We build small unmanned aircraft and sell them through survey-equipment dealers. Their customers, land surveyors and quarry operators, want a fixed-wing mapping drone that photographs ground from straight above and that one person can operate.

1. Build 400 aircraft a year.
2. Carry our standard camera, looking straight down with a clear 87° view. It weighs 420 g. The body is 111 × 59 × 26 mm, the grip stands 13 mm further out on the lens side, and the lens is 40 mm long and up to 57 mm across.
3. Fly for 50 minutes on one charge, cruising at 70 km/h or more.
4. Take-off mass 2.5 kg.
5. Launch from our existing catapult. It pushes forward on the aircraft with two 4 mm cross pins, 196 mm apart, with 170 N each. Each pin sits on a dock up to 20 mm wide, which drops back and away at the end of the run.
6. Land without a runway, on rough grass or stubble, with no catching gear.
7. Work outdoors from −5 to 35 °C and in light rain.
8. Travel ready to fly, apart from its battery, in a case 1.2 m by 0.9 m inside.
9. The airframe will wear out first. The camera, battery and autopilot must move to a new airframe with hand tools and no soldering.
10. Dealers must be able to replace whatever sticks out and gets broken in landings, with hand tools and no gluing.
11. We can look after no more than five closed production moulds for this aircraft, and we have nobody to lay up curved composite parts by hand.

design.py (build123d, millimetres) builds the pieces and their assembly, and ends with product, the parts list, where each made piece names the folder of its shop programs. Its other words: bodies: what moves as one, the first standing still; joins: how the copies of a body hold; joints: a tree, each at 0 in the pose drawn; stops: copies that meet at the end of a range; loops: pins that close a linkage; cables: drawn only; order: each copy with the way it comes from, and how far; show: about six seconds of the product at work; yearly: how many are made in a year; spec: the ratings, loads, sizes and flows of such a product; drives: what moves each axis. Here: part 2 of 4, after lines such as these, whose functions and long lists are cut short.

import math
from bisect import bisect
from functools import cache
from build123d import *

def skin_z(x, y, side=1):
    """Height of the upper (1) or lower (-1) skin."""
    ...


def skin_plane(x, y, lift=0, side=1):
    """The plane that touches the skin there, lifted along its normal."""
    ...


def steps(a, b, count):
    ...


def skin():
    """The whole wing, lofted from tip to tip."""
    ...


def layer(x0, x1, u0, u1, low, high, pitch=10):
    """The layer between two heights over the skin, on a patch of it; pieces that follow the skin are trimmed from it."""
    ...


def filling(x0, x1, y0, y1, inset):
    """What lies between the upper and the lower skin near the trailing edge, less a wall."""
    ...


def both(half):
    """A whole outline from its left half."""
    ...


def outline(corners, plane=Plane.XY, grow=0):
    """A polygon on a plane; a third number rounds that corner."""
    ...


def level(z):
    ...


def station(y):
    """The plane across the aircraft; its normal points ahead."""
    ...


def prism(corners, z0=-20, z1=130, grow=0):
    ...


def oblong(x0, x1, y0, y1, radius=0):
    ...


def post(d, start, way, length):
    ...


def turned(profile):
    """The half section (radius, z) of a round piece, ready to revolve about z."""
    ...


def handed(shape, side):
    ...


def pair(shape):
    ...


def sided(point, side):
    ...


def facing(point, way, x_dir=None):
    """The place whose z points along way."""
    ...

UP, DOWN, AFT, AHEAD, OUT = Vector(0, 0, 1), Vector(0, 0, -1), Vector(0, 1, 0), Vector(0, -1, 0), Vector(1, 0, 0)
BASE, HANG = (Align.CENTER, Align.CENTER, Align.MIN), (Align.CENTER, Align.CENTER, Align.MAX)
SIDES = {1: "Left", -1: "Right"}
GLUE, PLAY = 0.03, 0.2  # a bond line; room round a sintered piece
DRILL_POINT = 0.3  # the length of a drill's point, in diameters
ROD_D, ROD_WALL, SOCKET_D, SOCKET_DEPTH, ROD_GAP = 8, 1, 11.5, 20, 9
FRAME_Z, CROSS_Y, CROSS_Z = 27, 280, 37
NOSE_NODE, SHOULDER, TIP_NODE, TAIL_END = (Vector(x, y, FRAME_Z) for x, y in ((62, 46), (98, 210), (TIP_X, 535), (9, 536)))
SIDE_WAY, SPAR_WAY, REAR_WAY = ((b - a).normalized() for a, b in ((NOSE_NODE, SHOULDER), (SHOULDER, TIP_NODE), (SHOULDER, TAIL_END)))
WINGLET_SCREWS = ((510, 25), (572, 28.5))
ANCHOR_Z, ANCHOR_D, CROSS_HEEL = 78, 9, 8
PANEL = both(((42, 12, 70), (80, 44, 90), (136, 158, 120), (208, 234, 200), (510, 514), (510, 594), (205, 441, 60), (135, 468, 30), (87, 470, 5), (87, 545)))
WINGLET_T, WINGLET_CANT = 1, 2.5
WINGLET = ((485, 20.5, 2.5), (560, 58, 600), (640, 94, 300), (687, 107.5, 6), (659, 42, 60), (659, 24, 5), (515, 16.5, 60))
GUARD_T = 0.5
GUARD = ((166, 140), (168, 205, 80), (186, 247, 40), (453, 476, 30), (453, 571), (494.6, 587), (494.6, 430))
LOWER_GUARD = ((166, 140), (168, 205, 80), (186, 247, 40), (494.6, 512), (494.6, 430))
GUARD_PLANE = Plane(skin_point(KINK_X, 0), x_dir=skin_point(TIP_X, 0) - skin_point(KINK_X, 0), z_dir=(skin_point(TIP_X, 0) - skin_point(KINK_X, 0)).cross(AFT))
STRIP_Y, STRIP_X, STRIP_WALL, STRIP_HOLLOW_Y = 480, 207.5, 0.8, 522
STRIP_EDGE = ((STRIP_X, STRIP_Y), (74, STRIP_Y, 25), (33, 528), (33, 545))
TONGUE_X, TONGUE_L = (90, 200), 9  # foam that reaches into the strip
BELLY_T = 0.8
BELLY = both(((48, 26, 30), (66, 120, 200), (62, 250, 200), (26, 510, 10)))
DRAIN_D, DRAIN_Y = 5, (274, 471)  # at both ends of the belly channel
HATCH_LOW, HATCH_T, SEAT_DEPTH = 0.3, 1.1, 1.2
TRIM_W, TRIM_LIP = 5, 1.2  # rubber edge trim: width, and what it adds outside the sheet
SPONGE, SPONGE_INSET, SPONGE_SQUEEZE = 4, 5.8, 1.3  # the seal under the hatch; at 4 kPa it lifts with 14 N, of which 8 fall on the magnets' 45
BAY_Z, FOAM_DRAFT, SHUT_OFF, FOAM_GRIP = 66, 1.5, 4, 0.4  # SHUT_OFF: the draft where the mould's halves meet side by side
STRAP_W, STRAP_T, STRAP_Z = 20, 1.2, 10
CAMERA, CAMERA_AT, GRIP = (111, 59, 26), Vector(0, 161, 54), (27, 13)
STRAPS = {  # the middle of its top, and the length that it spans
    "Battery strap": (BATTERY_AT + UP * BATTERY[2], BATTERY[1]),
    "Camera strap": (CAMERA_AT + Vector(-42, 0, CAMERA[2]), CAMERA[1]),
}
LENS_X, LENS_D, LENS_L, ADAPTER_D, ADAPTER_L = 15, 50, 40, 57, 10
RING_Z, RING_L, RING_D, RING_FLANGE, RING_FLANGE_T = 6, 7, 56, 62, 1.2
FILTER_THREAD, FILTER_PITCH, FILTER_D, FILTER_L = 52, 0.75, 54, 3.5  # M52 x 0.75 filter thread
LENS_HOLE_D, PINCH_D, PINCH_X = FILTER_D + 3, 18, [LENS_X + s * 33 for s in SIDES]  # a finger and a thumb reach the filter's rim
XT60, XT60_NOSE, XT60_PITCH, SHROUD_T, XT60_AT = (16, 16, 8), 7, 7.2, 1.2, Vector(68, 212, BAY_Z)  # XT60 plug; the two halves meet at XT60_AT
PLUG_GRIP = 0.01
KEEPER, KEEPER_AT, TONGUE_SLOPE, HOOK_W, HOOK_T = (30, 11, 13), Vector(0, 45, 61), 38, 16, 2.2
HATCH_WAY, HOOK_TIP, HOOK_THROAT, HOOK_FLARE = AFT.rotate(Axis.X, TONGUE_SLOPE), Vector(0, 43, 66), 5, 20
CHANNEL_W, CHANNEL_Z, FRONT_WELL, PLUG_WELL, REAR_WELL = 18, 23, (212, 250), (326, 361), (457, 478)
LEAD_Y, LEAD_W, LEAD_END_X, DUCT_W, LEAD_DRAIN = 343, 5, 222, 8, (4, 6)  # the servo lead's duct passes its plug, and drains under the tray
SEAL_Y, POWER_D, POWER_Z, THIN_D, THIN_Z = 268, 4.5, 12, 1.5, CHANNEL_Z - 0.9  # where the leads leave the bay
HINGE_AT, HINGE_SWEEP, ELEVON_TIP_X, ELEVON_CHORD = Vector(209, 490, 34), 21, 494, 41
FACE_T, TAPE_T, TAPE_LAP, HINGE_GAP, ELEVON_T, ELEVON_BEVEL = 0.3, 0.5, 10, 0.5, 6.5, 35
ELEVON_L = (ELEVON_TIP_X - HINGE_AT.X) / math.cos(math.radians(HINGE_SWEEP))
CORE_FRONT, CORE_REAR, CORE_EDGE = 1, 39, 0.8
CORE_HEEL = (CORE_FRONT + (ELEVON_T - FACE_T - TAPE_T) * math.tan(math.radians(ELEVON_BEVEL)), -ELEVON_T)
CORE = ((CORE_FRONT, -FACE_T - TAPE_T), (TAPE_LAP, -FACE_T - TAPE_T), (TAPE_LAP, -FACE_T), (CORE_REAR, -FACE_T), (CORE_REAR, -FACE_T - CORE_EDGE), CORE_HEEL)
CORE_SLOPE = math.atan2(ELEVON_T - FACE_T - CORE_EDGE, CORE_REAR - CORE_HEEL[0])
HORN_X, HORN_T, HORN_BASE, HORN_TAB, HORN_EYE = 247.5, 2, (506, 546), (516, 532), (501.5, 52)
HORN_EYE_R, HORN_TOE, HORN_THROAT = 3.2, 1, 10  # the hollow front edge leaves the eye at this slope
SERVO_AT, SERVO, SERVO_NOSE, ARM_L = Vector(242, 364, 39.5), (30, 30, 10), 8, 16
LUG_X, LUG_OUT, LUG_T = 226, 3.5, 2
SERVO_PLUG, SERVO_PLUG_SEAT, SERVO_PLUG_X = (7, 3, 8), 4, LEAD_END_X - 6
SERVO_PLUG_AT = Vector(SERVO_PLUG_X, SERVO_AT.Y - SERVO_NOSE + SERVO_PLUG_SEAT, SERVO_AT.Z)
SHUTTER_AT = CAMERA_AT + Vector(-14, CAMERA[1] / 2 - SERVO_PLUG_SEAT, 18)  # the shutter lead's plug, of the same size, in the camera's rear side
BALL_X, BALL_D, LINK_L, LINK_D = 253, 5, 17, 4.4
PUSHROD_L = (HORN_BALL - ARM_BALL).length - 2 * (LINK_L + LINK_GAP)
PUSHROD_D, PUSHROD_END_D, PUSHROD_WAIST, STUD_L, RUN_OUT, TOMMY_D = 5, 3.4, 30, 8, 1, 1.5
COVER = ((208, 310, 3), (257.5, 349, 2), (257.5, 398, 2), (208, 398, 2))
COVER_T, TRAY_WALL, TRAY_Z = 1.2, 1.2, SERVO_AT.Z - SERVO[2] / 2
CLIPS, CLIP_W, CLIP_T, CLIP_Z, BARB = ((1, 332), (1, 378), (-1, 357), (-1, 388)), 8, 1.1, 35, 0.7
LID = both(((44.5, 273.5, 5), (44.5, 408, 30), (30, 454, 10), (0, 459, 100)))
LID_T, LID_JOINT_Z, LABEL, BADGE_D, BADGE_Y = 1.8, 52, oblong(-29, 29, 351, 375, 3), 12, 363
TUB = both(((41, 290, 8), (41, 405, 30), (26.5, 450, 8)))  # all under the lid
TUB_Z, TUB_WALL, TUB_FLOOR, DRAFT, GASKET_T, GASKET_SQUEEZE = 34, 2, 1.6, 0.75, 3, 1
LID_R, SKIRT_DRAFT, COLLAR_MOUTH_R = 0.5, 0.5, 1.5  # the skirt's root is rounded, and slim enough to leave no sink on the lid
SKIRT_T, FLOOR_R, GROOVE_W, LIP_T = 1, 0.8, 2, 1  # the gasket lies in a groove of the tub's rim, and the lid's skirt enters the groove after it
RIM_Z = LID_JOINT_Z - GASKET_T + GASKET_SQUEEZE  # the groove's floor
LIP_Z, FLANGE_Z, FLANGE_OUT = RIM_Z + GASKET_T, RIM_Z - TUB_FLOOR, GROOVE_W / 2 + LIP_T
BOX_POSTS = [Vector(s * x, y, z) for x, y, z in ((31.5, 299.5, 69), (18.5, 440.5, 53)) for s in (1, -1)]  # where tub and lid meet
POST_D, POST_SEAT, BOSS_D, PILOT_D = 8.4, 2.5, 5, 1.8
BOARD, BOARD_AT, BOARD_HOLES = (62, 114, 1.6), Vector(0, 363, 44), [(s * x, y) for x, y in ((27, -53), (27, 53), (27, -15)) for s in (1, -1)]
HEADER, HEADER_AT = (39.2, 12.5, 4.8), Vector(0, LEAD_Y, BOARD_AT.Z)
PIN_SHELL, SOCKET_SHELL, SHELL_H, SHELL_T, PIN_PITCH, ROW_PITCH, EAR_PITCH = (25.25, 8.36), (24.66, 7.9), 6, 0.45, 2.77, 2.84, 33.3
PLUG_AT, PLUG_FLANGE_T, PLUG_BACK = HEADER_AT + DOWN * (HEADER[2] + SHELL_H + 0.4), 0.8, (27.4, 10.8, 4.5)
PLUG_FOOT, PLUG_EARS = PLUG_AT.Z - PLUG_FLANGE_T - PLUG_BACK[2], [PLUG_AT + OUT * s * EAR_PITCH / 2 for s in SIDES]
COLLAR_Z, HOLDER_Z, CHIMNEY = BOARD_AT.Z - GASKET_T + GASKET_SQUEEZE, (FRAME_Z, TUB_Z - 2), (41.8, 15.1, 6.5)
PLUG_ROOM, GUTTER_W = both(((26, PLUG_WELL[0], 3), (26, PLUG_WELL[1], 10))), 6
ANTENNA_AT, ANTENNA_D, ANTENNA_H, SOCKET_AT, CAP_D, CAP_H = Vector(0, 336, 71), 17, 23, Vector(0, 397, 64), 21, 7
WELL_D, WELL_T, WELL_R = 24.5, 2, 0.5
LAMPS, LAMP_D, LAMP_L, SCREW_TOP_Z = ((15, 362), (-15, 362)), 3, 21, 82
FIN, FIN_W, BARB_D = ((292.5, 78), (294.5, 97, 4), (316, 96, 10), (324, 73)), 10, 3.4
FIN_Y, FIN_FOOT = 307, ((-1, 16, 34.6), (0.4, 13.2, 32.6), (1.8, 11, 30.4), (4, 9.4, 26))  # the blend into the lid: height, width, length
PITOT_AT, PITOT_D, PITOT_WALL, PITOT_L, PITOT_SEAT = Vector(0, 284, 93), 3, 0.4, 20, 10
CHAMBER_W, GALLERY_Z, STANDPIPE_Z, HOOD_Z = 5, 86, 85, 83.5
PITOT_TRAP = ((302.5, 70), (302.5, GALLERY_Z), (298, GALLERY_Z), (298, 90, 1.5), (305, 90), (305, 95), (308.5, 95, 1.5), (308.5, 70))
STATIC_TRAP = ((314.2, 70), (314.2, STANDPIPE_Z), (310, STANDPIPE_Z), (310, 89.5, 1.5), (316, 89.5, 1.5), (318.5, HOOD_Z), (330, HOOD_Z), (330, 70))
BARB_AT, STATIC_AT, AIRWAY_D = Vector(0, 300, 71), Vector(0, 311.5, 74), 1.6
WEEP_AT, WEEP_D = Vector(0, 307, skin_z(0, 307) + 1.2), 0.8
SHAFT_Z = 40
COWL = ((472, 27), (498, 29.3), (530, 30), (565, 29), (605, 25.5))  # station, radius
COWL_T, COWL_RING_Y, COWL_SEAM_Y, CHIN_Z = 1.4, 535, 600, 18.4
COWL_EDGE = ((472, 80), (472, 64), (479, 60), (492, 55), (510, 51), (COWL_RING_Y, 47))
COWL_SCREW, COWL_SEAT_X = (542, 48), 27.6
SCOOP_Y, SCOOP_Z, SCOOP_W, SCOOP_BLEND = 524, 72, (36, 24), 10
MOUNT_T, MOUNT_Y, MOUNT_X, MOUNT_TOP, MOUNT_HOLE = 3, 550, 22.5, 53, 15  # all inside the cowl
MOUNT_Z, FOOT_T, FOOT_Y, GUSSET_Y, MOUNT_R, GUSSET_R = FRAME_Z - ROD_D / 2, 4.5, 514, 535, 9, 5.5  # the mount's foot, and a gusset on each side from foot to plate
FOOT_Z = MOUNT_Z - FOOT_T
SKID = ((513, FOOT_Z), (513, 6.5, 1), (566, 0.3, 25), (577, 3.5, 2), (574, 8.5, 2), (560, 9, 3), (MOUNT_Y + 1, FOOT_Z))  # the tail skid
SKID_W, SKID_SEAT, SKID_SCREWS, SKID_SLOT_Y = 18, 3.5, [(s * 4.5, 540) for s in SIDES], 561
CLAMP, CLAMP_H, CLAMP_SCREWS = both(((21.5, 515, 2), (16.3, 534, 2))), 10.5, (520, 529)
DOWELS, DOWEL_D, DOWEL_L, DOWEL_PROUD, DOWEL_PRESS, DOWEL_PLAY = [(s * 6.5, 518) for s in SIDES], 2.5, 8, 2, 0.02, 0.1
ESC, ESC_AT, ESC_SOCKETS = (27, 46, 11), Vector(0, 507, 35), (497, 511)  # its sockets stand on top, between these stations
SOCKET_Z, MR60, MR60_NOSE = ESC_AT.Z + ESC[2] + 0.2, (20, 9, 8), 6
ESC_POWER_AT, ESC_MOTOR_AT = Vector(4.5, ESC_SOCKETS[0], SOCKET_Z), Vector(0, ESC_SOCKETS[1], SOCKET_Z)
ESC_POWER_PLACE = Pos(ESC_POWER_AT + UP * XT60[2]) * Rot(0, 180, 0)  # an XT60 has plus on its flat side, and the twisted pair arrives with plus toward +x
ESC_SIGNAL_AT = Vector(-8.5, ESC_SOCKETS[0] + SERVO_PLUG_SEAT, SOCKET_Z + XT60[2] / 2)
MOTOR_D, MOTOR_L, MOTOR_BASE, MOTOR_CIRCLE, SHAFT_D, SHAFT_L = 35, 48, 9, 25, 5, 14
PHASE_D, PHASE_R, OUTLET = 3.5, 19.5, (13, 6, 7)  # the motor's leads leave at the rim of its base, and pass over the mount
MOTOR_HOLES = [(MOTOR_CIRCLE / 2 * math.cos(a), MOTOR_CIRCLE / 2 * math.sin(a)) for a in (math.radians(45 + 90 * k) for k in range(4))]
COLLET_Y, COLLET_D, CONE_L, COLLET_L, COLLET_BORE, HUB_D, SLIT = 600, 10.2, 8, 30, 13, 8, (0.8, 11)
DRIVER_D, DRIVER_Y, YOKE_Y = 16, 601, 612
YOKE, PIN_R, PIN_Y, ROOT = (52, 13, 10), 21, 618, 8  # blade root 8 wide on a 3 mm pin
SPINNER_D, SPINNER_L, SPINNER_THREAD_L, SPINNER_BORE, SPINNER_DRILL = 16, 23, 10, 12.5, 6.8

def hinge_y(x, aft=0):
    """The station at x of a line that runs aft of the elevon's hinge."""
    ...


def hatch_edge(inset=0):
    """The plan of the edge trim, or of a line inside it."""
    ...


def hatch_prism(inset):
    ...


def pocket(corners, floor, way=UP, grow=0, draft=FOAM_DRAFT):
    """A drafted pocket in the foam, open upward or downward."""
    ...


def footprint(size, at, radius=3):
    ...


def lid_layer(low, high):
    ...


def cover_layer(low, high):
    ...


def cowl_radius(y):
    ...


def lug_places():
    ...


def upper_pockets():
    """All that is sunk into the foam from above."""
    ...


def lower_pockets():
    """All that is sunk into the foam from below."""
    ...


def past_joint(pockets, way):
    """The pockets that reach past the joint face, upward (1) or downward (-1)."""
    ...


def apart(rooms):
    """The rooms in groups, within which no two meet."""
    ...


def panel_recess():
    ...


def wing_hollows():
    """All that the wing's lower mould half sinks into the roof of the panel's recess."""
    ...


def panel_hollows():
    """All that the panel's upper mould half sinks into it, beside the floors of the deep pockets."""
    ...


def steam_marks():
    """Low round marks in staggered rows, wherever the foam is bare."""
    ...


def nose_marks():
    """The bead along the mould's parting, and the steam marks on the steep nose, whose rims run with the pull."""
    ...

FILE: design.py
@cache
def foam_blank():
    """The foam's outside, before its pockets."""
    edge = [(520, -10), (520, hinge_y(520, -CORE_FRONT)), (STRIP_X, hinge_y(STRIP_X, -CORE_FRONT)), *STRIP_EDGE]
    tongue = filling(24, 213, STRIP_Y - 6, STRIP_HOLLOW_Y, STRIP_WALL + 0.1) & prism(oblong(*TONGUE_X, STRIP_Y - 2, STRIP_Y + TONGUE_L))
    with BuildPart() as blank:
        add(skin())
        extrude(outline(both(edge), level(-10)), 130, mode=Mode.INTERSECT)
        add(pair(tongue))
    return blank.part


def make_foam_wing():
    blank, marks = foam_blank(), [*steam_marks(), *nose_marks()]
    rooms = [*apart(upper_pockets()), *[panel_recess()], *apart([*wing_hollows(), *past_joint(lower_pockets(), 1)])]
    with BuildPart() as wing:
        add(blank)
        for room in rooms:
            add(room, mode=Mode.SUBTRACT, clean=False)
        add(marks, clean=False)
    return wing.part


@cache
def panel_blank():
    """What the wing leaves of the foam's outside; its edge leans in for its own mould, which leaves a seam for the glue."""
    return (foam_blank() & pocket(PANEL, FRAME_Z, DOWN, draft=-FOAM_DRAFT)).solid()


def make_foam_panel():
    blank, rooms = panel_blank(), apart([*lower_pockets(), *past_joint(upper_pockets(), -1), *panel_hollows()])
    with BuildPart() as panel:
        add(blank)
        for room in rooms:
            add(room, mode=Mode.SUBTRACT, clean=False)
    return panel.part


def make_channel_seal():
    """It keeps water out of the bay. Its slit opens to slip over the leads, and is shut with the glue that beds them."""
    foot = skin_z(CHANNEL_W / 2, SEAL_Y, -1)
    flare = (CHANNEL_Z - foot) * math.tan(math.radians(FOAM_DRAFT))
    with BuildPart() as seal:
        with BuildSketch():
            add(outline(both(((CHANNEL_W / 2 + flare, foot), (CHANNEL_W / 2, CHANNEL_Z)))))
            with Locations((0, POWER_Z)):
                SlotOverall(2 * POWER_D + 0.2, POWER_D + 0.1, mode=Mode.SUBTRACT)
            add(outline(oblong(-0.5, 0.5, POWER_Z, CHANNEL_Z)), mode=Mode.SUBTRACT)
            add(outline(oblong(-1.6 * THIN_D, 1.6 * THIN_D, THIN_Z - THIN_D / 2, CHANNEL_Z + 1, 0.5)), mode=Mode.SUBTRACT)
        extrude(amount=LEAD_W)
    return seal.part


# ================================================================ skins
def make_winglet():
    with BuildPart() as winglet:
        with BuildSketch():
            add(outline(WINGLET))
            with Locations(*WINGLET_SCREWS):
                Circle(3.4 / 2, mode=Mode.SUBTRACT)
        extrude(amount=WINGLET_T)
    return winglet.part


def guard_plan(face):
    """The guard's trim line in its own plane, which holds the leading edge."""
    corners = GUARD if face > 0 else LOWER_GUARD
    flat = [GUARD_PLANE.to_local_coords(Vector(x, y, skin_z(x, y, face))) for x, y, *_ in corners]
    return [(p.X, p.Y, *c[2:]) for p, c in zip(flat, corners)]


@cache
def make_guard(side, face):
    """face: 1 the upper, -1 the lower half. Self-adhesive film round the edge, formed in two halves."""
    reach = (-0.12, 0.86) if face > 0 else (-0.6, 0.12)
    with BuildPart() as guard:
        add(GUARD_PLANE.to_local_coords(layer(158, 502, *reach, GLUE, GLUE + GUARD_T, 12)).solid())
        extrude(outline(guard_plan(face), level(0.1 * face)), 60, dir=UP * face, mode=Mode.INTERSECT)
    return handed(guard.part, side)


def guard_place(side):
    return Plane(sided(GUARD_PLANE.origin, side), x_dir=sided(GUARD_PLANE.x_dir, side) * side, z_dir=sided(GUARD_PLANE.z_dir, side)).location


@cache
def make_trailing_strip(side):
    plan = [*STRIP_EDGE, (STRIP_X, 545)]
    with BuildPart() as strip:
        add(skin())
        extrude(outline(plan), 100, mode=Mode.INTERSECT)
        room = outline(plan, grow=-1.2) + outline(oblong(TONGUE_X[0] - PLAY, TONGUE_X[1] + PLAY, STRIP_Y - 2, STRIP_Y + 4))
        add(filling(24, 213, STRIP_Y - 6, STRIP_HOLLOW_Y, STRIP_WALL) & Solid.extrude(room.faces()[0], (0, 0, 100)), mode=Mode.SUBTRACT)
    return handed(strip.part, side)


def lens_opening():
    with BuildSketch() as opening:
        with Locations((LENS_X, CAMERA_AT.Y)):
            Circle(LENS_HOLE_D / 2)
        with Locations(*((x, CAMERA_AT.Y) for x in PINCH_X)):
            Circle(PINCH_D / 2)
    return opening.face()


def make_belly_plate():
    with BuildPart() as plate:
        add(layer(-72, 72, -0.985, -0.1, GLUE, GLUE + BELLY_T, 6))
        extrude(outline(BELLY, level(-5)), 60, mode=Mode.INTERSECT)
        extrude(lens_opening(), 20, both=True, mode=Mode.SUBTRACT)
        add([post(DRAIN_D, (0, y, 0), UP, 20) for y in DRAIN_Y], mode=Mode.SUBTRACT)
    return plate.part


# ================================================================ hatch and payload
def make_hatch():
    with BuildPart() as hatch:
        add(layer(-122, 122, 0.13, 0.76, HATCH_LOW, HATCH_LOW + HATCH_T))
        add(hatch_prism(TRIM_LIP), mode=Mode.INTERSECT)
    return hatch.part


def make_edge_trim():
    """A rubber U profile pushed over the hatch's edge, which lies on the foam and sheds rain; its ends meet at the rear."""
    low, high, line, wires = -SEAT_DEPTH, HATCH_LOW + HATCH_T, hatch_edge(), []
    for k in steps(0.5003, 1.4997, 120):
        p, way = line @ (k % 1), line % (k % 1)
        seat = skin_plane(p.X, p.Y)
        inward = seat.z_dir.cross(way - UP * (way.dot(seat.z_dir) / seat.z_dir.Z)).normalized()
        at = lambda u, v: seat.origin + inward * u + seat.z_dir * v
        back = Edge.make_spline([at(TRIM_W, high), at(TRIM_W - 1.2, high + 0.8), at(1.2, high + 0.8), at(0, high - 0.5), at(0, low + 0.6), at(0.6, low)], parameters=list(range(6)))
        jaws = [at(0.6, low), at(TRIM_W, low), at(TRIM_W, HATCH_LOW), at(TRIM_LIP, HATCH_LOW), at(TRIM_LIP, high), at(TRIM_W, high)]
        wires.append(Wire([back, *(Edge.make_line(a, b) for a, b in zip(jaws, jaws[1:]))]))
    with BuildPart() as trim:
        add(Solid.make_loft(wires))
    return trim.part


def make_hatch_seal():
    """A soft sponge strip, drawn at its free height."""
    with BuildPart() as seal:
        add(layer(-122, 122, 0.13, 0.76, HATCH_LOW - SPONGE, HATCH_LOW))
        add(hatch_prism(SPONGE_INSET), mode=Mode.INTERSECT)
        add(hatch_prism(SPONGE_INSET + SPONGE), mode=Mode.SUBTRACT)
    return seal.part


def hook(*rows):
    """Along the hatch's tongue, which slopes down as steeply as the hatch's nose; rows: distance from its tip, width, thickness."""
    across = Plane(HOOK_TIP, x_dir=OUT, z_dir=HATCH_WAY)
    return Solid.make_loft([outline(oblong(-w / 2, w / 2, -t / 2, t / 2), across.offset(at)).outer_wire() for at, w, t in rows], ruled=True)


def make_hatch_tongue():
    root = ((53, 73), (58, 75.5), (68, 78), (68, 95), (53, 95))
    with BuildPart() as tongue:
        add(hook((0, HOOK_W - 4, 1.2), (3, HOOK_W, HOOK_T), (30, HOOK_W, HOOK_T)))
        extrude(outline(root, Plane.YZ), HOOK_W / 2, both=True)
        add(layer(-20, 20, 0.24, 0.42, HATCH_LOW - GLUE, 22, 5), mode=Mode.SUBTRACT)
    return tongue.part


def make_hatch_keeper():
    """Its slot flares from a short throat, so that the tongue finds it and the hatch swings up in it."""
    wide, thick, flare = HOOK_W + 3 * PLAY, HOOK_T + 2 * PLAY, 2 * KEEPER[1] * math.tan(math.radians(HOOK_FLARE))
    with BuildPart() as keeper:
        extrude(outline(footprint(KEEPER, KEEPER_AT, 1), level(KEEPER_AT.Z)), KEEPER[2] + 2)
        add(layer(-20, 20, 0.24, 0.42, -SEAT_DEPTH, 22, 5), mode=Mode.SUBTRACT)
        add(hook((-0.5, wide, thick), (HOOK_THROAT, wide, thick), (HOOK_THROAT + KEEPER[1], wide + flare, thick + flare)), mode=Mode.SUBTRACT)
    return keeper.part


def make_block(size, radius):
    """A bought unit in a plain case."""
    with BuildPart() as block:
        with BuildSketch():
            RectangleRounded(size[0], size[1], radius)
        extrude(amount=size[2])
        fillet(block.edges().filter_by(Plane.XY), radius / 2)
    return block.part


def make_strap(name):
    """A loop over the unit, down through two slots and under the foam."""
    top, long = STRAPS[name]
    loop = oblong(-long / 2, long / 2, STRAP_Z + STRAP_T - top.Z, 0, 1)
    with BuildPart() as strap:
        extrude(outline(loop, Plane.YZ, STRAP_T), STRAP_W / 2, both=True)
        extrude(outline(loop, Plane.YZ), STRAP_W / 2, both=True, mode=Mode.SUBTRACT)
    return strap.part


def make_camera():
    """With its fixed lens, which looks down; z = 0 is the mount's flange."""
    with BuildPart() as camera:
        with BuildSketch():
            RectangleRounded(CAMERA[0], CAMERA[1], 5)
        extrude(amount=CAMERA[2])
        extrude(outline(oblong(-CAMERA[0] / 2 + 1.5, -CAMERA[0] / 2 + GRIP[0] - 1.5, -CAMERA[1] / 2 + 1.5, CAMERA[1] / 2 - 1.5, 5)), -GRIP[1])
        fillet(camera.edges().group_by(Axis.Z)[0], 4)
        with Locations((8, 0, CAMERA[2])):
            Box(78, 46, 2.5, align=BASE)  # screen
        r, a = LENS_D / 2, ADAPTER_D / 2
        lens = ((0, 0), (a, 0), (a, -ADAPTER_L), (r, -ADAPTER_L), (r, -LENS_L), (r - 2, -LENS_L), (10, 5 - LENS_L), (0, 3 - LENS_L))
        revolve(turned(lens).moved(Pos(LENS_X, 0, 0)), Axis((LENS_X, 0, 0), UP))
        with Locations(facing(SHUTTER_AT - CAMERA_AT, AFT, OUT)):
            Box(*SERVO_PLUG, align=BASE, mode=Mode.SUBTRACT)
    return camera.part


def make_filter_ring():
    r, f, t = RING_D / 2 - GLUE, RING_FLANGE / 2, FILTER_THREAD / 2
    profile = ((t, 0), (f, 0), (f, RING_FLANGE_T), (r, RING_FLANGE_T), (r, RING_L - 0.5), (r - 0.5, RING_L), (t, RING_L))
    with BuildPart() as ring:
        revolve(turned(profile), Axis.Z)
    return ring.part


def make_filter():
    r, t = FILTER_D / 2, FILTER_THREAD / 2
    profile = ((0, 2.5), (t, 2.5), (t, 0), (r, 0), (r, -FILTER_L), (t - 1, -FILTER_L), (t - 1, 0), (0, 0))
    with BuildPart() as glass:
        revolve(turned(profile), Axis.Z)
    return glass.part


def keyed(size, length, wall=0):
    """A plug's body, or its nose inside a wall, from y = 0 on; two cut corners let it in one way only."""
    x, low, high, cut = size[0] / 2 - wall, wall, size[2] - wall, 2 - wall / 2
    corners = ((-x, low), (x - cut, low), (x, low + cut), (x, high - cut), (x - cut, high), (-x, high))
    return Solid.extrude(outline(corners, Plane.XZ), AFT * length)


def make_plug(size, nose):
    """The half with the nose, which points along y from the face that meets."""
    with BuildPart() as plug:
        add([keyed(size, -size[1]), keyed(size, nose, SHROUD_T - PLUG_GRIP)])
    return plug.part


def make_power_plug():
    """The XT60's half with the shroud."""
    with BuildPart() as plug:
        add(keyed(XT60, XT60[1]))
        add(keyed(XT60, XT60_NOSE, SHROUD_T), mode=Mode.SUBTRACT)
    return plug.part


# ================================================================ elevons (x along the hinge, y aft, z = 0 the upper face)
def raked(y0, y1, side=1, stretch=1):
    """A strip along the hinge whose ends run fore and aft."""
    rake = math.tan(math.radians(HINGE_SWEEP))
    return [(side * (x + y * rake), y * stretch) for x, y in ((0, y0), (ELEVON_L, y0), (ELEVON_L, y1), (0, y1))]


def elevon_place(side):
    return Pos(sided(HINGE_AT, side)) * Rot(0, 0, side * HINGE_SWEEP)


def horn_slot(side=1):
    """The two centres of the slot that takes the horn's tab."""
    ends = [(Vector(HORN_X, y, HINGE_AT.Z) - HINGE_AT).rotate(Axis.Z, -HINGE_SWEEP) for y in HORN_TAB]
    return [(side * p.X, p.Y) for p in ends]


def slot_sketch(ends, width):
    with BuildSketch() as sketch:
        SlotArc(Edge.make_line(*ends), width)
    return sketch.sketch


def make_upper_face():
    with BuildPart() as face:
        with BuildSketch():
            add(outline(raked(HINGE_GAP, ELEVON_CHORD)))
            add(slot_sketch(horn_slot(), HORN_T + PLAY), mode=Mode.SUBTRACT)
        extrude(amount=FACE_T)
    return face.part


def make_lower_face():
    stretch = 1 / math.cos(CORE_SLOPE)
    with BuildPart() as face:
        with BuildSketch():
            add(outline(raked(CORE_HEEL[0], ELEVON_CHORD, stretch=stretch)))
            add(slot_sketch([(x, y * stretch) for x, y in horn_slot()], HORN_T + PLAY), mode=Mode.SUBTRACT)
        extrude(amount=FACE_T)
    return face.part


def make_hinge_tape():
    with BuildPart() as tape:
        extrude(outline(raked(-TAPE_LAP, TAPE_LAP)), TAPE_T)
    return tape.part


def make_hinge_cap():
    with BuildPart() as cap:
        extrude(outline(raked(-TAPE_LAP, -HINGE_GAP)), FACE_T)
    return cap.part


def sheet_place(side, top, thickness, slope=0):
    """A flat piece of the left elevon, turned over for the right one."""
    turn = Pos(0, 0, -thickness) if side > 0 else Rot(0, 180, 0)
    return elevon_place(side) * Pos(0, 0, top) * Rot(math.degrees(slope), 0, 0) * turn


@cache
def make_elevon_core(side):
    with BuildPart() as core:
        extrude(outline(CORE, Plane.YZ), ELEVON_L + 30)
        extrude(outline(raked(-1, ELEVON_CHORD)), -10, mode=Mode.INTERSECT)
        extrude(slot_sketch(horn_slot(), HORN_T), 10, dir=DOWN, mode=Mode.SUBTRACT)
    return handed(core.part, side)


def make_horn():
    """Its tab passes through both faces of the elevon, and ends flush with the lower one."""
    (y0, y1), (t0, t1), top = HORN_BASE, HORN_TAB, HINGE_AT.Z
    z0, z1 = (top - ELEVON_T - FACE_T + (aft - CORE_HEEL[0]) * math.tan(CORE_SLOPE) for _, aft in horn_slot())
    eye, toe, tail = Vector(HORN_EYE), (y0, top + HORN_TOE), Vector(y1, top + HORN_TOE)
    crest = eye + ((tail - eye).normalized() * HORN_EYE_R).rotate(Axis.Z, math.degrees(math.acos(HORN_EYE_R / (tail - eye).length)))
    throat = eye + Vector(0, -HORN_EYE_R).rotate(Axis.Z, -HORN_THROAT)
    with BuildPart() as horn:
        with BuildSketch():
            with BuildLine():
                Polyline(toe, (y0, top), (y1, top), tail, crest)
                rim = ThreePointArc(crest, eye - OUT * HORN_EYE_R, throat)
                TangentArc(throat, toe, tangent=rim % 1)
            make_face()
            add(outline(((t0, top), (t0, z0), (t1, z1), (t1, top))))
            with Locations(HORN_EYE):
                Circle(2.2 / 2, mode=Mode.SUBTRACT)
        extrude(amount=HORN_T)
    return horn.part

def upright(x, thickness):
    """The place of a flat piece that is drawn in stations and heights."""
    return Plane.YZ.offset(x - thickness / 2).location


def pushrod_profile():
    """From the middle to one end: radius, length."""
    half = PUSHROD_L / 2
    return ((PUSHROD_D / 2, PUSHROD_WAIST / 2), (PUSHROD_END_D / 2, half), (1, half), (1, half + STUD_L - 0.3), (0.7, half + STUD_L), (0, half + STUD_L))


def make_pushrod():
    with BuildPart() as rod:
        revolve(turned([*((r, -z) for r, z in pushrod_profile()[::-1]), *pushrod_profile()]), Axis.Z)
        Cylinder(TOMMY_D / 2, PUSHROD_D + 1, rotation=(0, 90, 0), mode=Mode.SUBTRACT)
    return rod.part


LINK_FLOOR = LINK_L - STUD_L - 0.5


def make_ball_link():
    """The eye lies about x, the shank along z; the nylon grips the thread, so it needs no lock nut."""
    with BuildPart() as link:
        Cylinder(3.5, 3, rotation=(0, 90, 0))
        revolve(turned(((0, 2), (1.4, 2), (1.4, 4), (LINK_D / 2, 8), (LINK_D / 2, LINK_L), (1.1, LINK_L), (1.1, LINK_L - RUN_OUT), (1, LINK_L - RUN_OUT), (1, LINK_FLOOR), (0, LINK_FLOOR))), Axis.Z)
        Sphere(BALL_D / 2 + 0.03, mode=Mode.SUBTRACT)
    return link.part


BALL_FOOT, BALL_TOP = BALL_X - HORN_X - HORN_T / 2, 3


def make_link_ball():
    with BuildPart() as ball:
        Sphere(BALL_D / 2)
        revolve(turned(((0, -BALL_FOOT), (2.2, -BALL_FOOT), (2.2, 0.8 - BALL_FOOT), (1.5, -2.6), (1.5, BALL_TOP), (0, BALL_TOP))), Axis.Z)
        Cylinder(1.03, 12, mode=Mode.SUBTRACT)
    return ball.part


def make_servo_case():
    """The output points along z; x is the thickness, and the case reaches aft along y."""
    deep, long, thick = SERVO
    with BuildPart() as case:
        extrude(outline(oblong(-thick / 2, thick / 2, -SERVO_NOSE, long - SERVO_NOSE, 1)), -deep)
        for _, y in lug_places():
            with Locations((0, y - SERVO_AT.Y, LUG_X - SERVO_AT.X)):
                Box(LUG_T, 2 * LUG_OUT, 8)
                Cylinder(1.2, LUG_T, rotation=(0, 90, 0), mode=Mode.SUBTRACT)
        Cylinder(2.55, 6, align=HANG, mode=Mode.SUBTRACT)
        with Locations(facing((0, SERVO_PLUG_AT.Y - SERVO_AT.Y, SERVO_PLUG_X - SERVO_AT.X), AHEAD, OUT)):
            Box(*SERVO_PLUG, align=BASE, mode=Mode.SUBTRACT)
    return case.part


def make_servo_plug():
    with BuildPart() as plug:
        Box(*(size + 2 * PLUG_GRIP for size in SERVO_PLUG[:2]), SERVO_PLUG[2], align=BASE)
        chamfer(plug.edges().group_by(Axis.Z)[0], 0.4)
    return plug.part


def make_servo_output():
    with BuildPart() as output:
        revolve(turned(((0, -6), (2.5, -6), (2.5, 4), (1.25, 4), (1.25, -3), (0, -3))), Axis.Z)  # 25-tooth spline
    return output.part


ARM_FACE = HORN_X + HORN_T / 2 - SERVO_AT.X


def make_servo_arm():
    with BuildPart() as arm:
        with BuildSketch(level(ARM_FACE - HORN_T)):
            Circle(4.5)
            with Locations((ARM_L, 0)):
                Circle(2.8)
            make_hull()
        extrude(amount=HORN_T)
        add(post(8, (0, 0, 0.5), UP, ARM_FACE - 1))
        add([post(5, (0, 0, 0), UP, 4), post(2.7, (0, 0, 0), UP, 9), post(2.1, (ARM_L, 0, 0), UP, 9)], mode=Mode.SUBTRACT)
    return arm.part


def clip_plane(way, y):
    """On the inner face of the tray's inboard (1) or outboard (-1) wall, x pointing into the tray."""
    x = (COVER[0][0] if way > 0 else COVER[1][0]) + way * (0.6 + TRAY_WALL)
    return Plane((x, y, 0), x_dir=(way, 0, 0), z_dir=(0, -way, 0))


@cache
def make_servo_tray(side):
    with BuildPart() as tray:
        extrude(outline(COVER, level(TRAY_Z - TRAY_WALL), -0.6), 24)
        extrude(outline([c[:2] for c in COVER], level(TRAY_Z), -0.6 - TRAY_WALL), 24, mode=Mode.SUBTRACT)
        add(cover_layer(-COVER_T, 20), mode=Mode.SUBTRACT)
        for x, y in lug_places():
            add(post(6, (x, y, TRAY_Z - 3), UP, 3 + SERVO[2] / 2 - LUG_T / 2))
            add(post(1.8, (x, y, TRAY_Z - 1.5), UP, 12), mode=Mode.SUBTRACT)
        for way, y in CLIPS:
            extrude(outline(oblong(-3, 0.1, CLIP_Z - 0.5, CLIP_Z + 2.1), clip_plane(way, y)), CLIP_W / 2 + 0.3, both=True, mode=Mode.SUBTRACT)
        way_in = footprint((SERVO_PLUG[0] + 2, LEAD_W), Vector(SERVO_PLUG_X, LEAD_Y), 1)  # the lead's plug passes it
        add(prism(way_in, z1=TRAY_Z + 1), mode=Mode.SUBTRACT)
    return handed(tray.part, side)


@cache
def make_servo_cover(side):
    """Its four barbs have a ramp each way: it goes on with 13 N, and a hook through the arm's slot lifts it off with about 15."""
    with BuildPart() as cover:
        add(cover_layer(-COVER_T, 0))
        extrude(outline(COVER), 80, mode=Mode.INTERSECT)
        for way, y in CLIPS:
            top = skin_z(clip_plane(way, y).origin.X, y) - COVER_T / 2
            clip = ((0.1, top), (0.1, CLIP_Z + 2.1), (-BARB, CLIP_Z + 1.6), (-BARB, CLIP_Z + 1.3), (0.3, CLIP_Z), (0.1 + CLIP_T, CLIP_Z), (0.1 + CLIP_T, top))
            extrude(outline(clip, clip_plane(way, y)), CLIP_W / 2, both=True)
        extrude(outline(oblong(HORN_X - HORN_T / 2 - 0.5, HORN_X + HORN_T / 2 + 0.5, SERVO_AT.Y - 12, SERVO_AT.Y + 11, 1)), 80, mode=Mode.SUBTRACT)
    return handed(cover.part, side)


# ================================================================ autopilot box
def drafted(d, start, way, length):
    """A boss or a core pin: d at its start, growing along its length."""
    return Solid.make_cone(d / 2, d / 2 + length * math.tan(math.radians(DRAFT)), length, Plane(start, z_dir=way))


def pilot(at, way, screw, depth):
    """A tapping screw's hole, cored on to the wall."""
    return [post(PILOT_D, at, way, screw), drafted(PILOT_D - 0.5, at + way * depth, -way, depth - screw + 0.5)]


def box_wall(z0, z1, inset, lean, draft=DRAFT):
    """The plan of the box from its joint at z0 to z1; lean: 1 if it widens on the way, -1 if it narrows."""
    grow = lean * abs(z1 - z0) * math.tan(math.radians(draft))
    return Solid.make_loft([outline(TUB, level(z), g - inset).outer_wire() for z, g in ((z0, 0), (z1, grow))], ruled=True)


def collar(wall, z0):
    """Round the header, from the face that bears its gasket down to z0."""
    grow = (COLLAR_Z - z0) * math.tan(math.radians(DRAFT))
    plan = footprint((CHIMNEY[0] + 0.6, CHIMNEY[1] + 0.6), HEADER_AT, 1)
    return Solid.make_loft([outline(plan, level(z), wall + g).outer_wire() for z, g in ((COLLAR_Z, 0), (z0, grow))], ruled=True)


def tub_openings():
    """What the lower half of the mould sinks into the tub."""
    return [collar(0, TUB_Z), *(drafted(4.8, at + DOWN * POST_SEAT, DOWN, at.Z - POST_SEAT - TUB_Z) for at in BOX_POSTS)]


def make_box_tub():
    floor = TUB_Z + TUB_FLOOR
    with BuildPart() as tub:
        add(box_wall(RIM_Z, TUB_Z, 0, -1))
        add(box_wall(RIM_Z, floor, TUB_WALL, -1), mode=Mode.SUBTRACT)
        outside, inside, _ = tub.edges().filter_by(lambda e: abs((e @ 0).Z - (e @ 1).Z) < 0.01).group_by(Axis.Z, tol_digits=2)
        fillet(inside, FLOOR_R)
        fillet(outside, FLOOR_R + TUB_FLOOR)
        add(box_wall(LIP_Z, FLANGE_Z, -FLANGE_OUT, -1) - box_wall(FLANGE_Z, LIP_Z, FLANGE_OUT, 1))
        add(box_wall(RIM_Z, LIP_Z, -GROOVE_W / 2, 1) - box_wall(RIM_Z, LIP_Z, GROOVE_W / 2, -1), mode=Mode.SUBTRACT)
        for at in BOX_POSTS:
            add(drafted(POST_D, at + UP * 0.8, DOWN, at.Z + 1 - floor))
            add([post(BOSS_D + 0.7, at, UP, 1), post(2.9, at, DOWN, POST_SEAT)], mode=Mode.SUBTRACT)
        for at in (BOARD_AT + Vector(x, y) for x, y in BOARD_HOLES):
            add(drafted(BOSS_D, at, DOWN, at.Z + 0.2 - floor))
            add(pilot(at, DOWN, 6, at.Z - floor), mode=Mode.SUBTRACT)
        fillet([e for e in tub.edges().filter_by(GeomType.CIRCLE) if e.is_closed and e.radius > PILOT_D and abs(e.arc_center.Z - floor) < 0.01], 0.5)
        add(collar(TUB_FLOOR, floor - 0.2))
        add(tub_openings(), mode=Mode.SUBTRACT)
        round_collar = lambda z: [e for e in tub.edges() if all(abs(v.Z - z) < 0.01 and abs(v.X) < CHIMNEY[0] / 2 + 3 and abs(v.Y - LEAD_Y) < CHIMNEY[1] for v in e.vertices())]
        fillet(round_collar(floor), FLOOR_R)
        fillet(round_collar(TUB_Z), COLLAR_MOUTH_R)
    return tub.part


def make_box_gasket():
    with BuildPart() as gasket:
        extrude(outline(TUB, grow=GROOVE_W / 2), GASKET_T)
        extrude(outline(TUB, grow=-GROOVE_W / 2), GASKET_T, mode=Mode.SUBTRACT)
    return gasket.part


def make_header_gasket():
    """Closed-cell sponge between the board and the tub's collar: the box breathes only through the mast's standpipe."""
    with BuildPart() as gasket:
        with BuildSketch():
            RectangleRounded(HEADER[0] + 7.5, HEADER[1] + 7.5, 3)
            RectangleRounded(*HEADER[:2], 1, mode=Mode.SUBTRACT)
        extrude(amount=GASKET_T)
    return gasket.part


def lid_wells():
    return [drafted(WELL_D, at, UP, 8) for at in (ANTENNA_AT, SOCKET_AT)]


def make_box_lid():
    with BuildPart() as lid:
        # skirt, screw bosses and the floors of the two wells, all up to the skin
        add(box_wall(LID_JOINT_Z, 85, -SKIRT_T / 2, 1, SKIRT_DRAFT))
        add(box_wall(LID_JOINT_Z, 85, SKIRT_T / 2, -1, SKIRT_DRAFT), mode=Mode.SUBTRACT)
        add([drafted(BOSS_D, at, UP, 14) for at in BOX_POSTS])
        add([tool for at in BOX_POSTS for tool in pilot(at, UP, 7.5, 14)], mode=Mode.SUBTRACT)
        add([drafted(WELL_D + 2 * SKIRT_T, at - UP * WELL_T, UP, 12) for at in (ANTENNA_AT, SOCKET_AT)])
        add([drafted(LAMP_D + 2 * SKIRT_T, (x, y, 63), UP, 10) for x, y in LAMPS])
        add(drafted(ANCHOR_D, (0, CROSS_Y, ANCHOR_Z), UP, 7))
        add(lid_layer(-LID_T / 2, 30), mode=Mode.SUBTRACT)
        # the top, which follows the hatch's rear edge, with its label field
        add(lid_layer(-LID_T, 0) & (prism(LID) - hatch_prism(-0.5)))
        eaves, ceiling = lid.faces().filter_by(lambda f: f.normal_at().Z < -0.5).sort_by(SortBy.AREA)[-2:]
        fillet([*ceiling.edges(), *(e for root in eaves.inner_wires() for e in root.edges())], LID_R)
        add(lid_layer(-0.3, 3) & prism(LABEL), mode=Mode.SUBTRACT)
        add(lid_layer(-0.55, 3) & post(BADGE_D, (0, BADGE_Y, 60), UP, 20), mode=Mode.SUBTRACT)
        add(lid_wells(), mode=Mode.SUBTRACT)
        fillet([e for e in lid.edges().filter_by(GeomType.CIRCLE) if abs(e.radius - WELL_D / 2) < 0.01], WELL_R)
        add([post(6.5, ANTENNA_AT, DOWN, 5), post(12.3, SOCKET_AT, DOWN, 5), post(BARB_D + PLAY, BARB_AT, UP, 15), post(BARB_D + 2 * PLAY, STATIC_AT, UP, 15)], mode=Mode.SUBTRACT)
        add([post(LAMP_D + 0.1, (x, y, 60), UP, 15) for x, y in LAMPS], mode=Mode.SUBTRACT)
        sink = turned(((0, -6), (1.7, -6), (1.7, -1.66), (3.4, 0.04), (3.4, 3), (0, 3))).moved(Pos(0, CROSS_Y, SCREW_TOP_Z))
        revolve(sink, Axis((0, CROSS_Y, 0), UP), mode=Mode.SUBTRACT)
    return lid.part


def make_pitot_mast():
    """The pitot tube blows into the front chamber, where rain falls to a weep hole; the pressure is tapped from a gallery under the tube, and led down to the hose.
    The rear chamber gives the box, and so both sensors, the static pressure. It opens in the fin's lee by a window that is too wide for water to bridge and drains onto the lid;
    a standpipe, whose mouth lies behind a hood and above the window, leads down into the box."""
    seat = PITOT_AT + AFT * PITOT_L
    with BuildPart() as mast:
        extrude(outline(FIN, Plane.YZ), FIN_W / 2, both=True)
        fillet([e for e in mast.edges() if abs(e.center().X) > 1 and e.center().Z > FIN[0][1]], 3)
        add(Solid.make_loft([outline(oblong(-w / 2, w / 2, -long / 2, long / 2, w / 3), skin_plane(0, FIN_Y, h)).outer_wire() for h, w, long in FIN_FOOT]))
        add(lid_layer(-9, GLUE), mode=Mode.SUBTRACT)
        for chamber in (PITOT_TRAP, STATIC_TRAP):
            extrude(outline(chamber, Plane.YZ), CHAMBER_W / 2, both=True, mode=Mode.SUBTRACT)
        for at, mouth in ((BARB_AT, GALLERY_Z), (STATIC_AT, STANDPIPE_Z)):
            revolve(turned(((0, 0), (BARB_D / 2 - 0.3, 0), (BARB_D / 2, 0.8), (BARB_D / 2, mouth - at.Z - 4), (0, mouth - at.Z - 4))).moved(Pos(at)), Axis(at, UP))
            add(post(AIRWAY_D, at, UP, mouth - at.Z + 1), mode=Mode.SUBTRACT)
        add([post(PITOT_D + 0.1, seat, AHEAD, PITOT_SEAT + 2), post(PITOT_D - 2 * PITOT_WALL, seat + AHEAD, AFT, 3), post(WEEP_D, WEEP_AT, OUT, FIN_W)], mode=Mode.SUBTRACT)
    return mast.part


def make_pitot_tube():
    with BuildPart() as tube:
        with BuildSketch():
            Circle(PITOT_D / 2)
            Circle(PITOT_D / 2 - PITOT_WALL, mode=Mode.SUBTRACT)
        extrude(amount=PITOT_L)
    return tube.part


def make_board():
    with BuildPart() as board:
        with BuildSketch():
            RectangleRounded(BOARD[0], BOARD[1], 3)
            with Locations(*BOARD_HOLES):
                Circle(2.7 / 2, mode=Mode.SUBTRACT)
        extrude(amount=BOARD[2])
    return board.part


def d_shell(size, z, grow=0):
    """The outline of a D-sub's shell about the origin; its long side lies ahead."""
    x, y, lean = size[0] / 2 + 0.45, size[1] / 2, size[1] * math.tan(math.radians(10))
    return outline(both(((x, -y, 2.5), (x - lean, y, 2.5))), level(z), grow)


D_PINS = [((k - (count - 1) / 2) * PIN_PITCH, s * ROW_PITCH / 2) for count, s in ((8, -1), (7, 1)) for k in range(count)]


def make_header():
    """z = 0 is the board's underside."""
    with BuildPart() as header:
        extrude(outline(footprint(HEADER, Vector(), 1)), HEADER[2], dir=DOWN)
        extrude(d_shell(PIN_SHELL, -HEADER[2], SHELL_T), SHELL_H, dir=DOWN)
        extrude(d_shell(PIN_SHELL, -HEADER[2]), SHELL_H, dir=DOWN, mode=Mode.SUBTRACT)
        add([post(1, (x, y, -HEADER[2]), DOWN, SHELL_H - 1) for x, y in D_PINS])
    return header.part


def make_harness_plug():
    """It stands in the wing; the box plugs itself on as it goes into its pocket, and its screw keeps it there. z = 0 is the flange's face."""
    with BuildPart() as plug:
        extrude(d_shell(SOCKET_SHELL, 0), SHELL_H, dir=UP)
        chamfer(plug.edges().group_by(Axis.Z)[-1], 0.5)
        extrude(outline(footprint(HEADER, Vector(), 1)), PLUG_FLANGE_T, dir=DOWN)
        extrude(d_shell(PLUG_BACK, -PLUG_FLANGE_T), PLUG_BACK[2], dir=DOWN)
        add([post(1, (x, y, 0.5), UP, SHELL_H) for x, y in D_PINS], mode=Mode.SUBTRACT)
        add([post(3, at - PLUG_AT, DOWN, PLUG_FLANGE_T) for at in PLUG_EARS], mode=Mode.SUBTRACT)
    return plug.part


def make_plug_holder():
    """The plug is screwed in from below, and the foam round the holder gives enough to line it up.
    Its chimney stands in the tub's collar, above any water in the box's pocket, which runs off by the two holes."""
    with BuildPart() as holder:
        add(pocket(PLUG_ROOM, HOLDER_Z[0], grow=-GLUE))
        split(bisect_by=level(HOLDER_Z[1]), keep=Keep.BOTTOM)
        extrude(outline(footprint(CHIMNEY, HEADER_AT, 1.5), level(HOLDER_Z[1])), CHIMNEY[2], dir=UP)
        chamfer(holder.edges().group_by(Axis.Z)[-1], 1)
        add(prism(footprint(HEADER, HEADER_AT, 1), z1=PLUG_AT.Z, grow=0.3), mode=Mode.SUBTRACT)
        extrude(d_shell(PIN_SHELL, 0, SHELL_T + 0.4).moved(Pos(0, LEAD_Y, 0)), HEADER_AT.Z, dir=UP, mode=Mode.SUBTRACT)
        add([post(PILOT_D, at, UP, CHIMNEY[2]) for at in PLUG_EARS], mode=Mode.SUBTRACT)
        add([post(4, (0, LEAD_Y + s * 11, 0), UP, HOLDER_Z[1]) for s in SIDES], mode=Mode.SUBTRACT)
    return holder.part


def make_antenna():
    r = ANTENNA_D / 2
    profile = ((0, -9), (3, -9), (3, 0), (WELL_D / 2 - 0.5, 0), (WELL_D / 2 - 0.5, 1), (r, 1), (r, ANTENNA_H, 1.5), (0, ANTENNA_H))
    with BuildPart() as antenna:
        revolve(turned(profile), Axis.Z)
    return antenna.part


def make_data_socket():
    profile = ((0, -10), (6, -10), (6, 0), (WELL_D / 2 - 0.5, 0), (WELL_D / 2 - 0.5, 1.5), (7, 1.5), (7, 6), (5, 6), (5, 1), (0, 1))
    with BuildPart() as socket:
        revolve(turned(profile), Axis.Z)
    return socket.part


def make_dust_cap():
    r = CAP_D / 2
    with BuildPart() as cap:
        revolve(turned(((7, 0), (r, 0), (r, CAP_H, 1.5), (2, CAP_H), (2, CAP_H + 2, 0.8), (0, CAP_H + 2), (0, 5), (7, 5))), Axis.Z)
        with PolarLocations(r + 0.3, 18):
            Cylinder(0.9, CAP_H - 2, align=BASE, mode=Mode.SUBTRACT)
        tether = ((-1, CAP_H + 1.4), (-r - 2, CAP_H + 1.4, 4), (-r - 2, 2.4), (-r + 1, 2.4), (-r + 1, 3.2), (-r - 1.2, 3.2), (-r - 1.2, CAP_H + 0.6, 3.2), (-1, CAP_H + 0.6))
        extrude(outline(tether, Plane.XZ), 1, both=True)
    return cap.part


def make_light_pipe():
    with BuildPart() as pipe:
        Cylinder(LAMP_D / 2, LAMP_L, align=BASE)
    return pipe.part


# ================================================================ propeller drive
def cowl_section(inset):
    with BuildSketch() as sketch:
        with BuildLine():
            line = Spline(*((r - inset, y) for y, r in COWL))
            Polyline(line @ 1, (0, COWL[-1][0]), (0, COWL[0][0]), line @ 0)
        make_face()
    return sketch.face().moved(Pos(0, 0, SHAFT_Z))


def scoop(inset):
    wires = []
    for y, top, narrow in ((COWL[0][0], SCOOP_Z, 0), (SCOOP_Y - 24, SCOOP_Z - 1, 1), (SCOOP_Y, SCOOP_Z - 5, 5)):
        foot, crown = (w / 2 - narrow - inset for w in SCOOP_W)
        wires.append(outline(both(((foot, SHAFT_Z + 17), (crown, top - inset, 4 - inset))), Plane.XZ.offset(-y)).outer_wire())
    return Solid.make_loft(wires)


def make_cowl():
    shaft, (y, z), rear = Axis((0, 0, SHAFT_Z), AFT), COWL_SCREW, COWL[-1][0]
    outside, lip_z = Solid.revolve(cowl_section(0), 360, shaft), SHAFT_Z - cowl_radius(COWL_RING_Y)
    chin_y, seam, slot = COWL_RING_Y - (CHIN_Z - lip_z), cowl_radius(COWL_SEAM_Y) - 0.3, SKID_W / 2 + 0.4
    below = [*COWL_EDGE[1:], (COWL_RING_Y, CHIN_Z), (chin_y, CHIN_Z), (COWL_RING_Y + 1, lip_z - 1), (COWL_RING_Y + 1, 0), (460, 0), (460, COWL_EDGE[1][1])]
    chin = ((chin_y - 1, CHIN_Z), (chin_y + 2, CHIN_Z), (COWL_RING_Y + 3, lip_z - 1), (COWL_RING_Y, lip_z - 1))
    with BuildPart() as cowl:
        add([outside, scoop(0)])
        on_shell = lambda p: abs(math.hypot(p.X, p.Z - SHAFT_Z) - cowl_radius(p.Y)) < 0.15 and p.Z > COWL_EDGE[2][1] and COWL[0][0] + 1 < p.Y < SCOOP_Y
        fillet(cowl.edges().filter_by(lambda e: on_shell(e @ 0.5)), SCOOP_BLEND)
        revolve(cowl_section(COWL_T), shaft, mode=Mode.SUBTRACT)
        add(scoop(COWL_T), mode=Mode.SUBTRACT)
        with Locations(facing((0, rear, SHAFT_Z), AHEAD)):  # a rolled-in lip round the outlet
            Cylinder(COWL[-1][1] - 0.5, COWL_T, align=BASE)
            Cylinder(COWL[-1][1] - 3.3, COWL_T, align=BASE, mode=Mode.SUBTRACT)
        revolve(outline(oblong(seam, seam + 2, COWL_SEAM_Y - 0.3, COWL_SEAM_Y + 0.3), level(SHAFT_Z)), shaft, mode=Mode.SUBTRACT)
        # the screws' bosses, solid from the mount's gussets to the skin; a sloping chin that shuts the ring under the mount; a rib on each side of the skid, which bears under the mount
        fills = [*(post(8, (s * (MOUNT_X + 0.05), y, z), OUT * s, 9) for s in SIDES), Solid.extrude(outline(chin, Plane.YZ.offset(-30)), OUT * 60)]
        fills += pair(prism(oblong(slot, slot + COWL_T, chin_y + 1, MOUNT_Y - 1), 0, CHIN_Z))
        add([fill & Solid.revolve(cowl_section(COWL_T / 2), 360, shaft) for fill in fills])
        extrude(outline(below, Plane.YZ), 40, both=True, mode=Mode.SUBTRACT)
        for s in SIDES:
            add([post(2.8, (0, y, z), OUT * s, 40), post(5.4, (s * COWL_SEAT_X, y, z), OUT * s, 5)], mode=Mode.SUBTRACT)
        add(prism(oblong(-slot, slot, FOOT_Y, SKID_SLOT_Y, 1), 0, MOUNT_Z), mode=Mode.SUBTRACT)
        add(pair(post(2.5, (slot + COWL_T + 1.5, COWL_RING_Y + 2.5, 0), UP, CHIN_Z)), mode=Mode.SUBTRACT)  # drains
    return cowl.part


MOUNT_PLATE = both(((MOUNT_X, FOOT_Z, MOUNT_R), (MOUNT_X, MOUNT_TOP, 1)))
MOUNT_POCKET = both(((MOUNT_X - MOUNT_T, MOUNT_Z, GUSSET_R), (MOUNT_X - MOUNT_T, MOUNT_TOP + 1)))


def make_motor_mount():
    """A plate for the motor, a foot under the rods' clamp, and two gussets between them, which also take the cowl's screws."""
    with BuildPart() as mount:
        with BuildSketch(station(MOUNT_Y)):
            add(outline(MOUNT_PLATE))
            with Locations((0, SHAFT_Z)):
                Circle(MOUNT_HOLE / 2, mode=Mode.SUBTRACT)
                with Locations(*MOTOR_HOLES):
                    Circle(3.4 / 2, mode=Mode.SUBTRACT)
        extrude(amount=MOUNT_Y - FOOT_Y)
        extrude(outline(MOUNT_POCKET, station(MOUNT_Y - MOUNT_T)), MOUNT_Y - FOOT_Y, dir=AHEAD, mode=Mode.SUBTRACT)
        add(prism(oblong(-MOUNT_X - 1, MOUNT_X + 1, FOOT_Y - 1, GUSSET_Y), MOUNT_Z), mode=Mode.SUBTRACT)
        add(post(2.5, (-MOUNT_X, *COWL_SCREW), OUT, 2 * MOUNT_X), mode=Mode.SUBTRACT)
        for d, places in ((3.4, [(0, y) for y in CLAMP_SCREWS]), (DOWEL_D + DOWEL_PLAY, DOWELS), (3, SKID_SCREWS)):
            add([post(d, (x, y, FOOT_Z), UP, FOOT_T) for x, y in places], mode=Mode.SUBTRACT)
    return mount.part


def make_tail_skid():
    """A flared landing comes down on its heel, under the motor: at 10 degrees nose-up the cowl is 7 mm clear. It is a wear piece, and its nose lies in the keel's lee."""
    with BuildPart() as skid:
        extrude(outline(SKID, Plane.YZ), SKID_W / 2, both=True)
        chamfer(skid.edges().filter_by(Plane.YZ).filter_by(lambda e: abs(e.center().X) > 1), 0.8)
        extrude(slot_sketch([(0, y) for y in CLAMP_SCREWS], 8).moved(Pos(0, 0, FOOT_Z)), 2.5, dir=DOWN, mode=Mode.SUBTRACT)  # over the clamp screws' heads
        for x, y in SKID_SCREWS:
            add([post(3.4, (x, y, FOOT_Z), DOWN, SKID_SEAT), post(6.2, (x, y, FOOT_Z - SKID_SEAT), DOWN, FOOT_Z)], mode=Mode.SUBTRACT)
    return skid.part


def make_rod_clamp():
    """The rear rods are bonded in its grooves. The mount's foot closes them, screwed flat against z = 0; two dowels set the thrust line."""
    with BuildPart() as clamp:
        extrude(outline(CLAMP), CLAMP_H)
        for s in SIDES:
            groove = Plane(sided((TAIL_END.X, TAIL_END.Y, ROD_D / 2), s), x_dir=sided(REAR_WAY, s).cross(UP), z_dir=-sided(REAR_WAY, s))
            with BuildSketch(groove):
                SlotCenterPoint((0, -ROD_D / 2), (0, 0), ROD_D + 2 * GLUE)
            extrude(amount=30, both=True, mode=Mode.SUBTRACT)
        add([post(3, (0, y, 0), UP, CLAMP_H) for y in CLAMP_SCREWS], mode=Mode.SUBTRACT)
        add([post(DOWEL_D - DOWEL_PRESS, (x, y, 0), UP, CLAMP_H) for x, y in DOWELS], mode=Mode.SUBTRACT)
    return clamp.part


def make_dowel():
    with BuildPart() as dowel:
        Cylinder(DOWEL_D / 2, DOWEL_L, align=BASE)
        chamfer(dowel.edges().filter_by(GeomType.CIRCLE), DOWEL_D / 10)
    return dowel.part


def make_speed_controller():
    """Once the motor's plug is drawn, it lifts 40 mm out of the foam on the service loops of its supply and throttle leads, and is unplugged in the hand."""
    with BuildPart() as controller:
        add(make_block(ESC, 2).moved(Pos(ESC_AT)))
        extrude(outline(oblong(-ESC[0] / 2, ESC[0] / 2, *ESC_SOCKETS), level(ESC_AT.Z + ESC[2] - 1)), XT60[2] + 1.4, dir=UP)
        add(keyed(XT60, XT60_NOSE, SHROUD_T).moved(ESC_POWER_PLACE), mode=Mode.SUBTRACT)
        add(keyed(MR60, MR60_NOSE, SHROUD_T).moved(Pos(ESC_MOTOR_AT) * Rot(0, 0, 180)), mode=Mode.SUBTRACT)
        with Locations(facing(ESC_SIGNAL_AT, AHEAD, OUT)):
            Box(*SERVO_PLUG, align=BASE, mode=Mode.SUBTRACT)
    return controller.part


def make_stator():
    r = MOTOR_D / 2
    with BuildPart() as stator:
        revolve(turned(((2.55, 0), (r - 1.5, 0), (r, 3), (r, MOTOR_BASE), (r - 3.5, MOTOR_BASE), (r - 3.5, MOTOR_L - 7), (2.55, MOTOR_L - 7))), Axis.Z)
        with Locations((0, 0.5 - PHASE_R, 1)):
            Box(*OUTLET, align=BASE)
        add([post(3, (x, y, 0), UP, 6) for x, y in MOTOR_HOLES], mode=Mode.SUBTRACT)
    return stator.part


def make_rotor():
    r, s = MOTOR_D / 2, SHAFT_D / 2
    profile = ((0, 0.5), (s, 0.5), (s, MOTOR_L - 6.9), (6, MOTOR_L - 6.9), (6, MOTOR_L - 4), (r - 3.2, MOTOR_L - 4), (r - 3.2, MOTOR_BASE + 0.5), (r, MOTOR_BASE + 0.5),
               (r, MOTOR_L - 3), (r - 3, MOTOR_L), (s, MOTOR_L), (s, MOTOR_L + SHAFT_L), (0, MOTOR_L + SHAFT_L))
    with BuildPart() as rotor:
        revolve(turned(profile), Axis.Z)
        with Locations((0, 0, MOTOR_L)), PolarLocations(10, 6):
            Cylinder(3, 4.5, align=HANG, mode=Mode.SUBTRACT)
    return rotor.part


COLLET_THREAD_L = 11


def make_collet():
    r = HUB_D / 2
    profile = ((SHAFT_D / 2, 0), (COLLET_D / 2, 0), (r, CONE_L), (r, COLLET_L - 0.8), (r - 0.8, COLLET_L), (0, COLLET_L), (0, COLLET_BORE + DRILL_POINT * SHAFT_D), (SHAFT_D / 2, COLLET_BORE))
    with BuildPart() as collet:
        revolve(turned(profile), Axis.Z)
        Box(COLLET_D + 1, *SLIT, align=BASE, mode=Mode.SUBTRACT)
    return collet.part


def driver_bore():
    """Radius and length along the driver's bore, which follows the collet's cone."""
    taper, lead, small = (COLLET_D - HUB_D) / 2 / CONE_L, DRIVER_Y - COLLET_Y, HUB_D / 2 + 0.1
    mouth = COLLET_D / 2 - taper * lead
    return ((mouth, 0), (small, (mouth - small) / taper), (small, YOKE_Y - DRIVER_Y))


def make_driver():
    r, long = DRIVER_D / 2, YOKE_Y - DRIVER_Y
    with BuildPart() as driver:
        revolve(turned([*driver_bore()[::-1], (r - 0.5, 0), (r, 0.5), (r, long - 0.5), (r - 0.5, long)]), Axis.Z)
    return driver.part


FORK_PLAY, FORK_RELIEF = 0.2, 0.7  # room beside and under the moulded root; the fork's round corners run on past its end, clear of the root
FORK_W, FORK_R, FORK_FLOOR, FORK_END = ROOT + FORK_PLAY, 1.6, PIN_Y - ROOT / 2 - FORK_PLAY - YOKE_Y, PIN_R - ROOT / 2 - 0.1
OPEN_STOP = -round(math.degrees(math.atan2(FORK_PLAY, YOKE[0] / 2 - PIN_R)), 1)  # the root's flat comes down on the floor's outer edge


def make_yoke():
    """The floor of each fork stops its blade when open, the fork's end when folded."""
    with BuildPart() as yoke:
        with BuildSketch():
            RectangleRounded(YOKE[0], YOKE[1], 1.5)
            Circle((HUB_D + 0.1) / 2, mode=Mode.SUBTRACT)
        extrude(amount=YOKE[2])
        with BuildSketch(level(FORK_FLOOR)):
            with PolarLocations(FORK_END + YOKE[0] / 2, 2):
                Rectangle(YOKE[0], FORK_W - 2 * FORK_R)
                with Locations(*[(-FORK_RELIEF, s * (FORK_W / 2 - FORK_R)) for s in SIDES]):
                    SlotOverall(YOKE[0], 2 * FORK_R)
        extrude(amount=YOKE[2], mode=Mode.SUBTRACT)
        for s in SIDES:
            add(post(3.1, (s * PIN_R, -YOKE[1], PIN_Y - YOKE_Y), AFT, 2 * YOKE[1]), mode=Mode.SUBTRACT)
    return yoke.part


SPINNER_NECK, SPINNER_TIP, SPINNER_TOMMY, SPINNER_TOMMY_D = 13, 2.5, 16.5, 2.5
LOCK_Z, LOCK_D = 4, 3  # a set screw locks the nut, since the motor turns both ways
SPINNER_ARC = ((SPINNER_D / 2 - SPINNER_TIP) ** 2 + (SPINNER_L - SPINNER_NECK) ** 2) / (SPINNER_D - 2 * SPINNER_TIP)
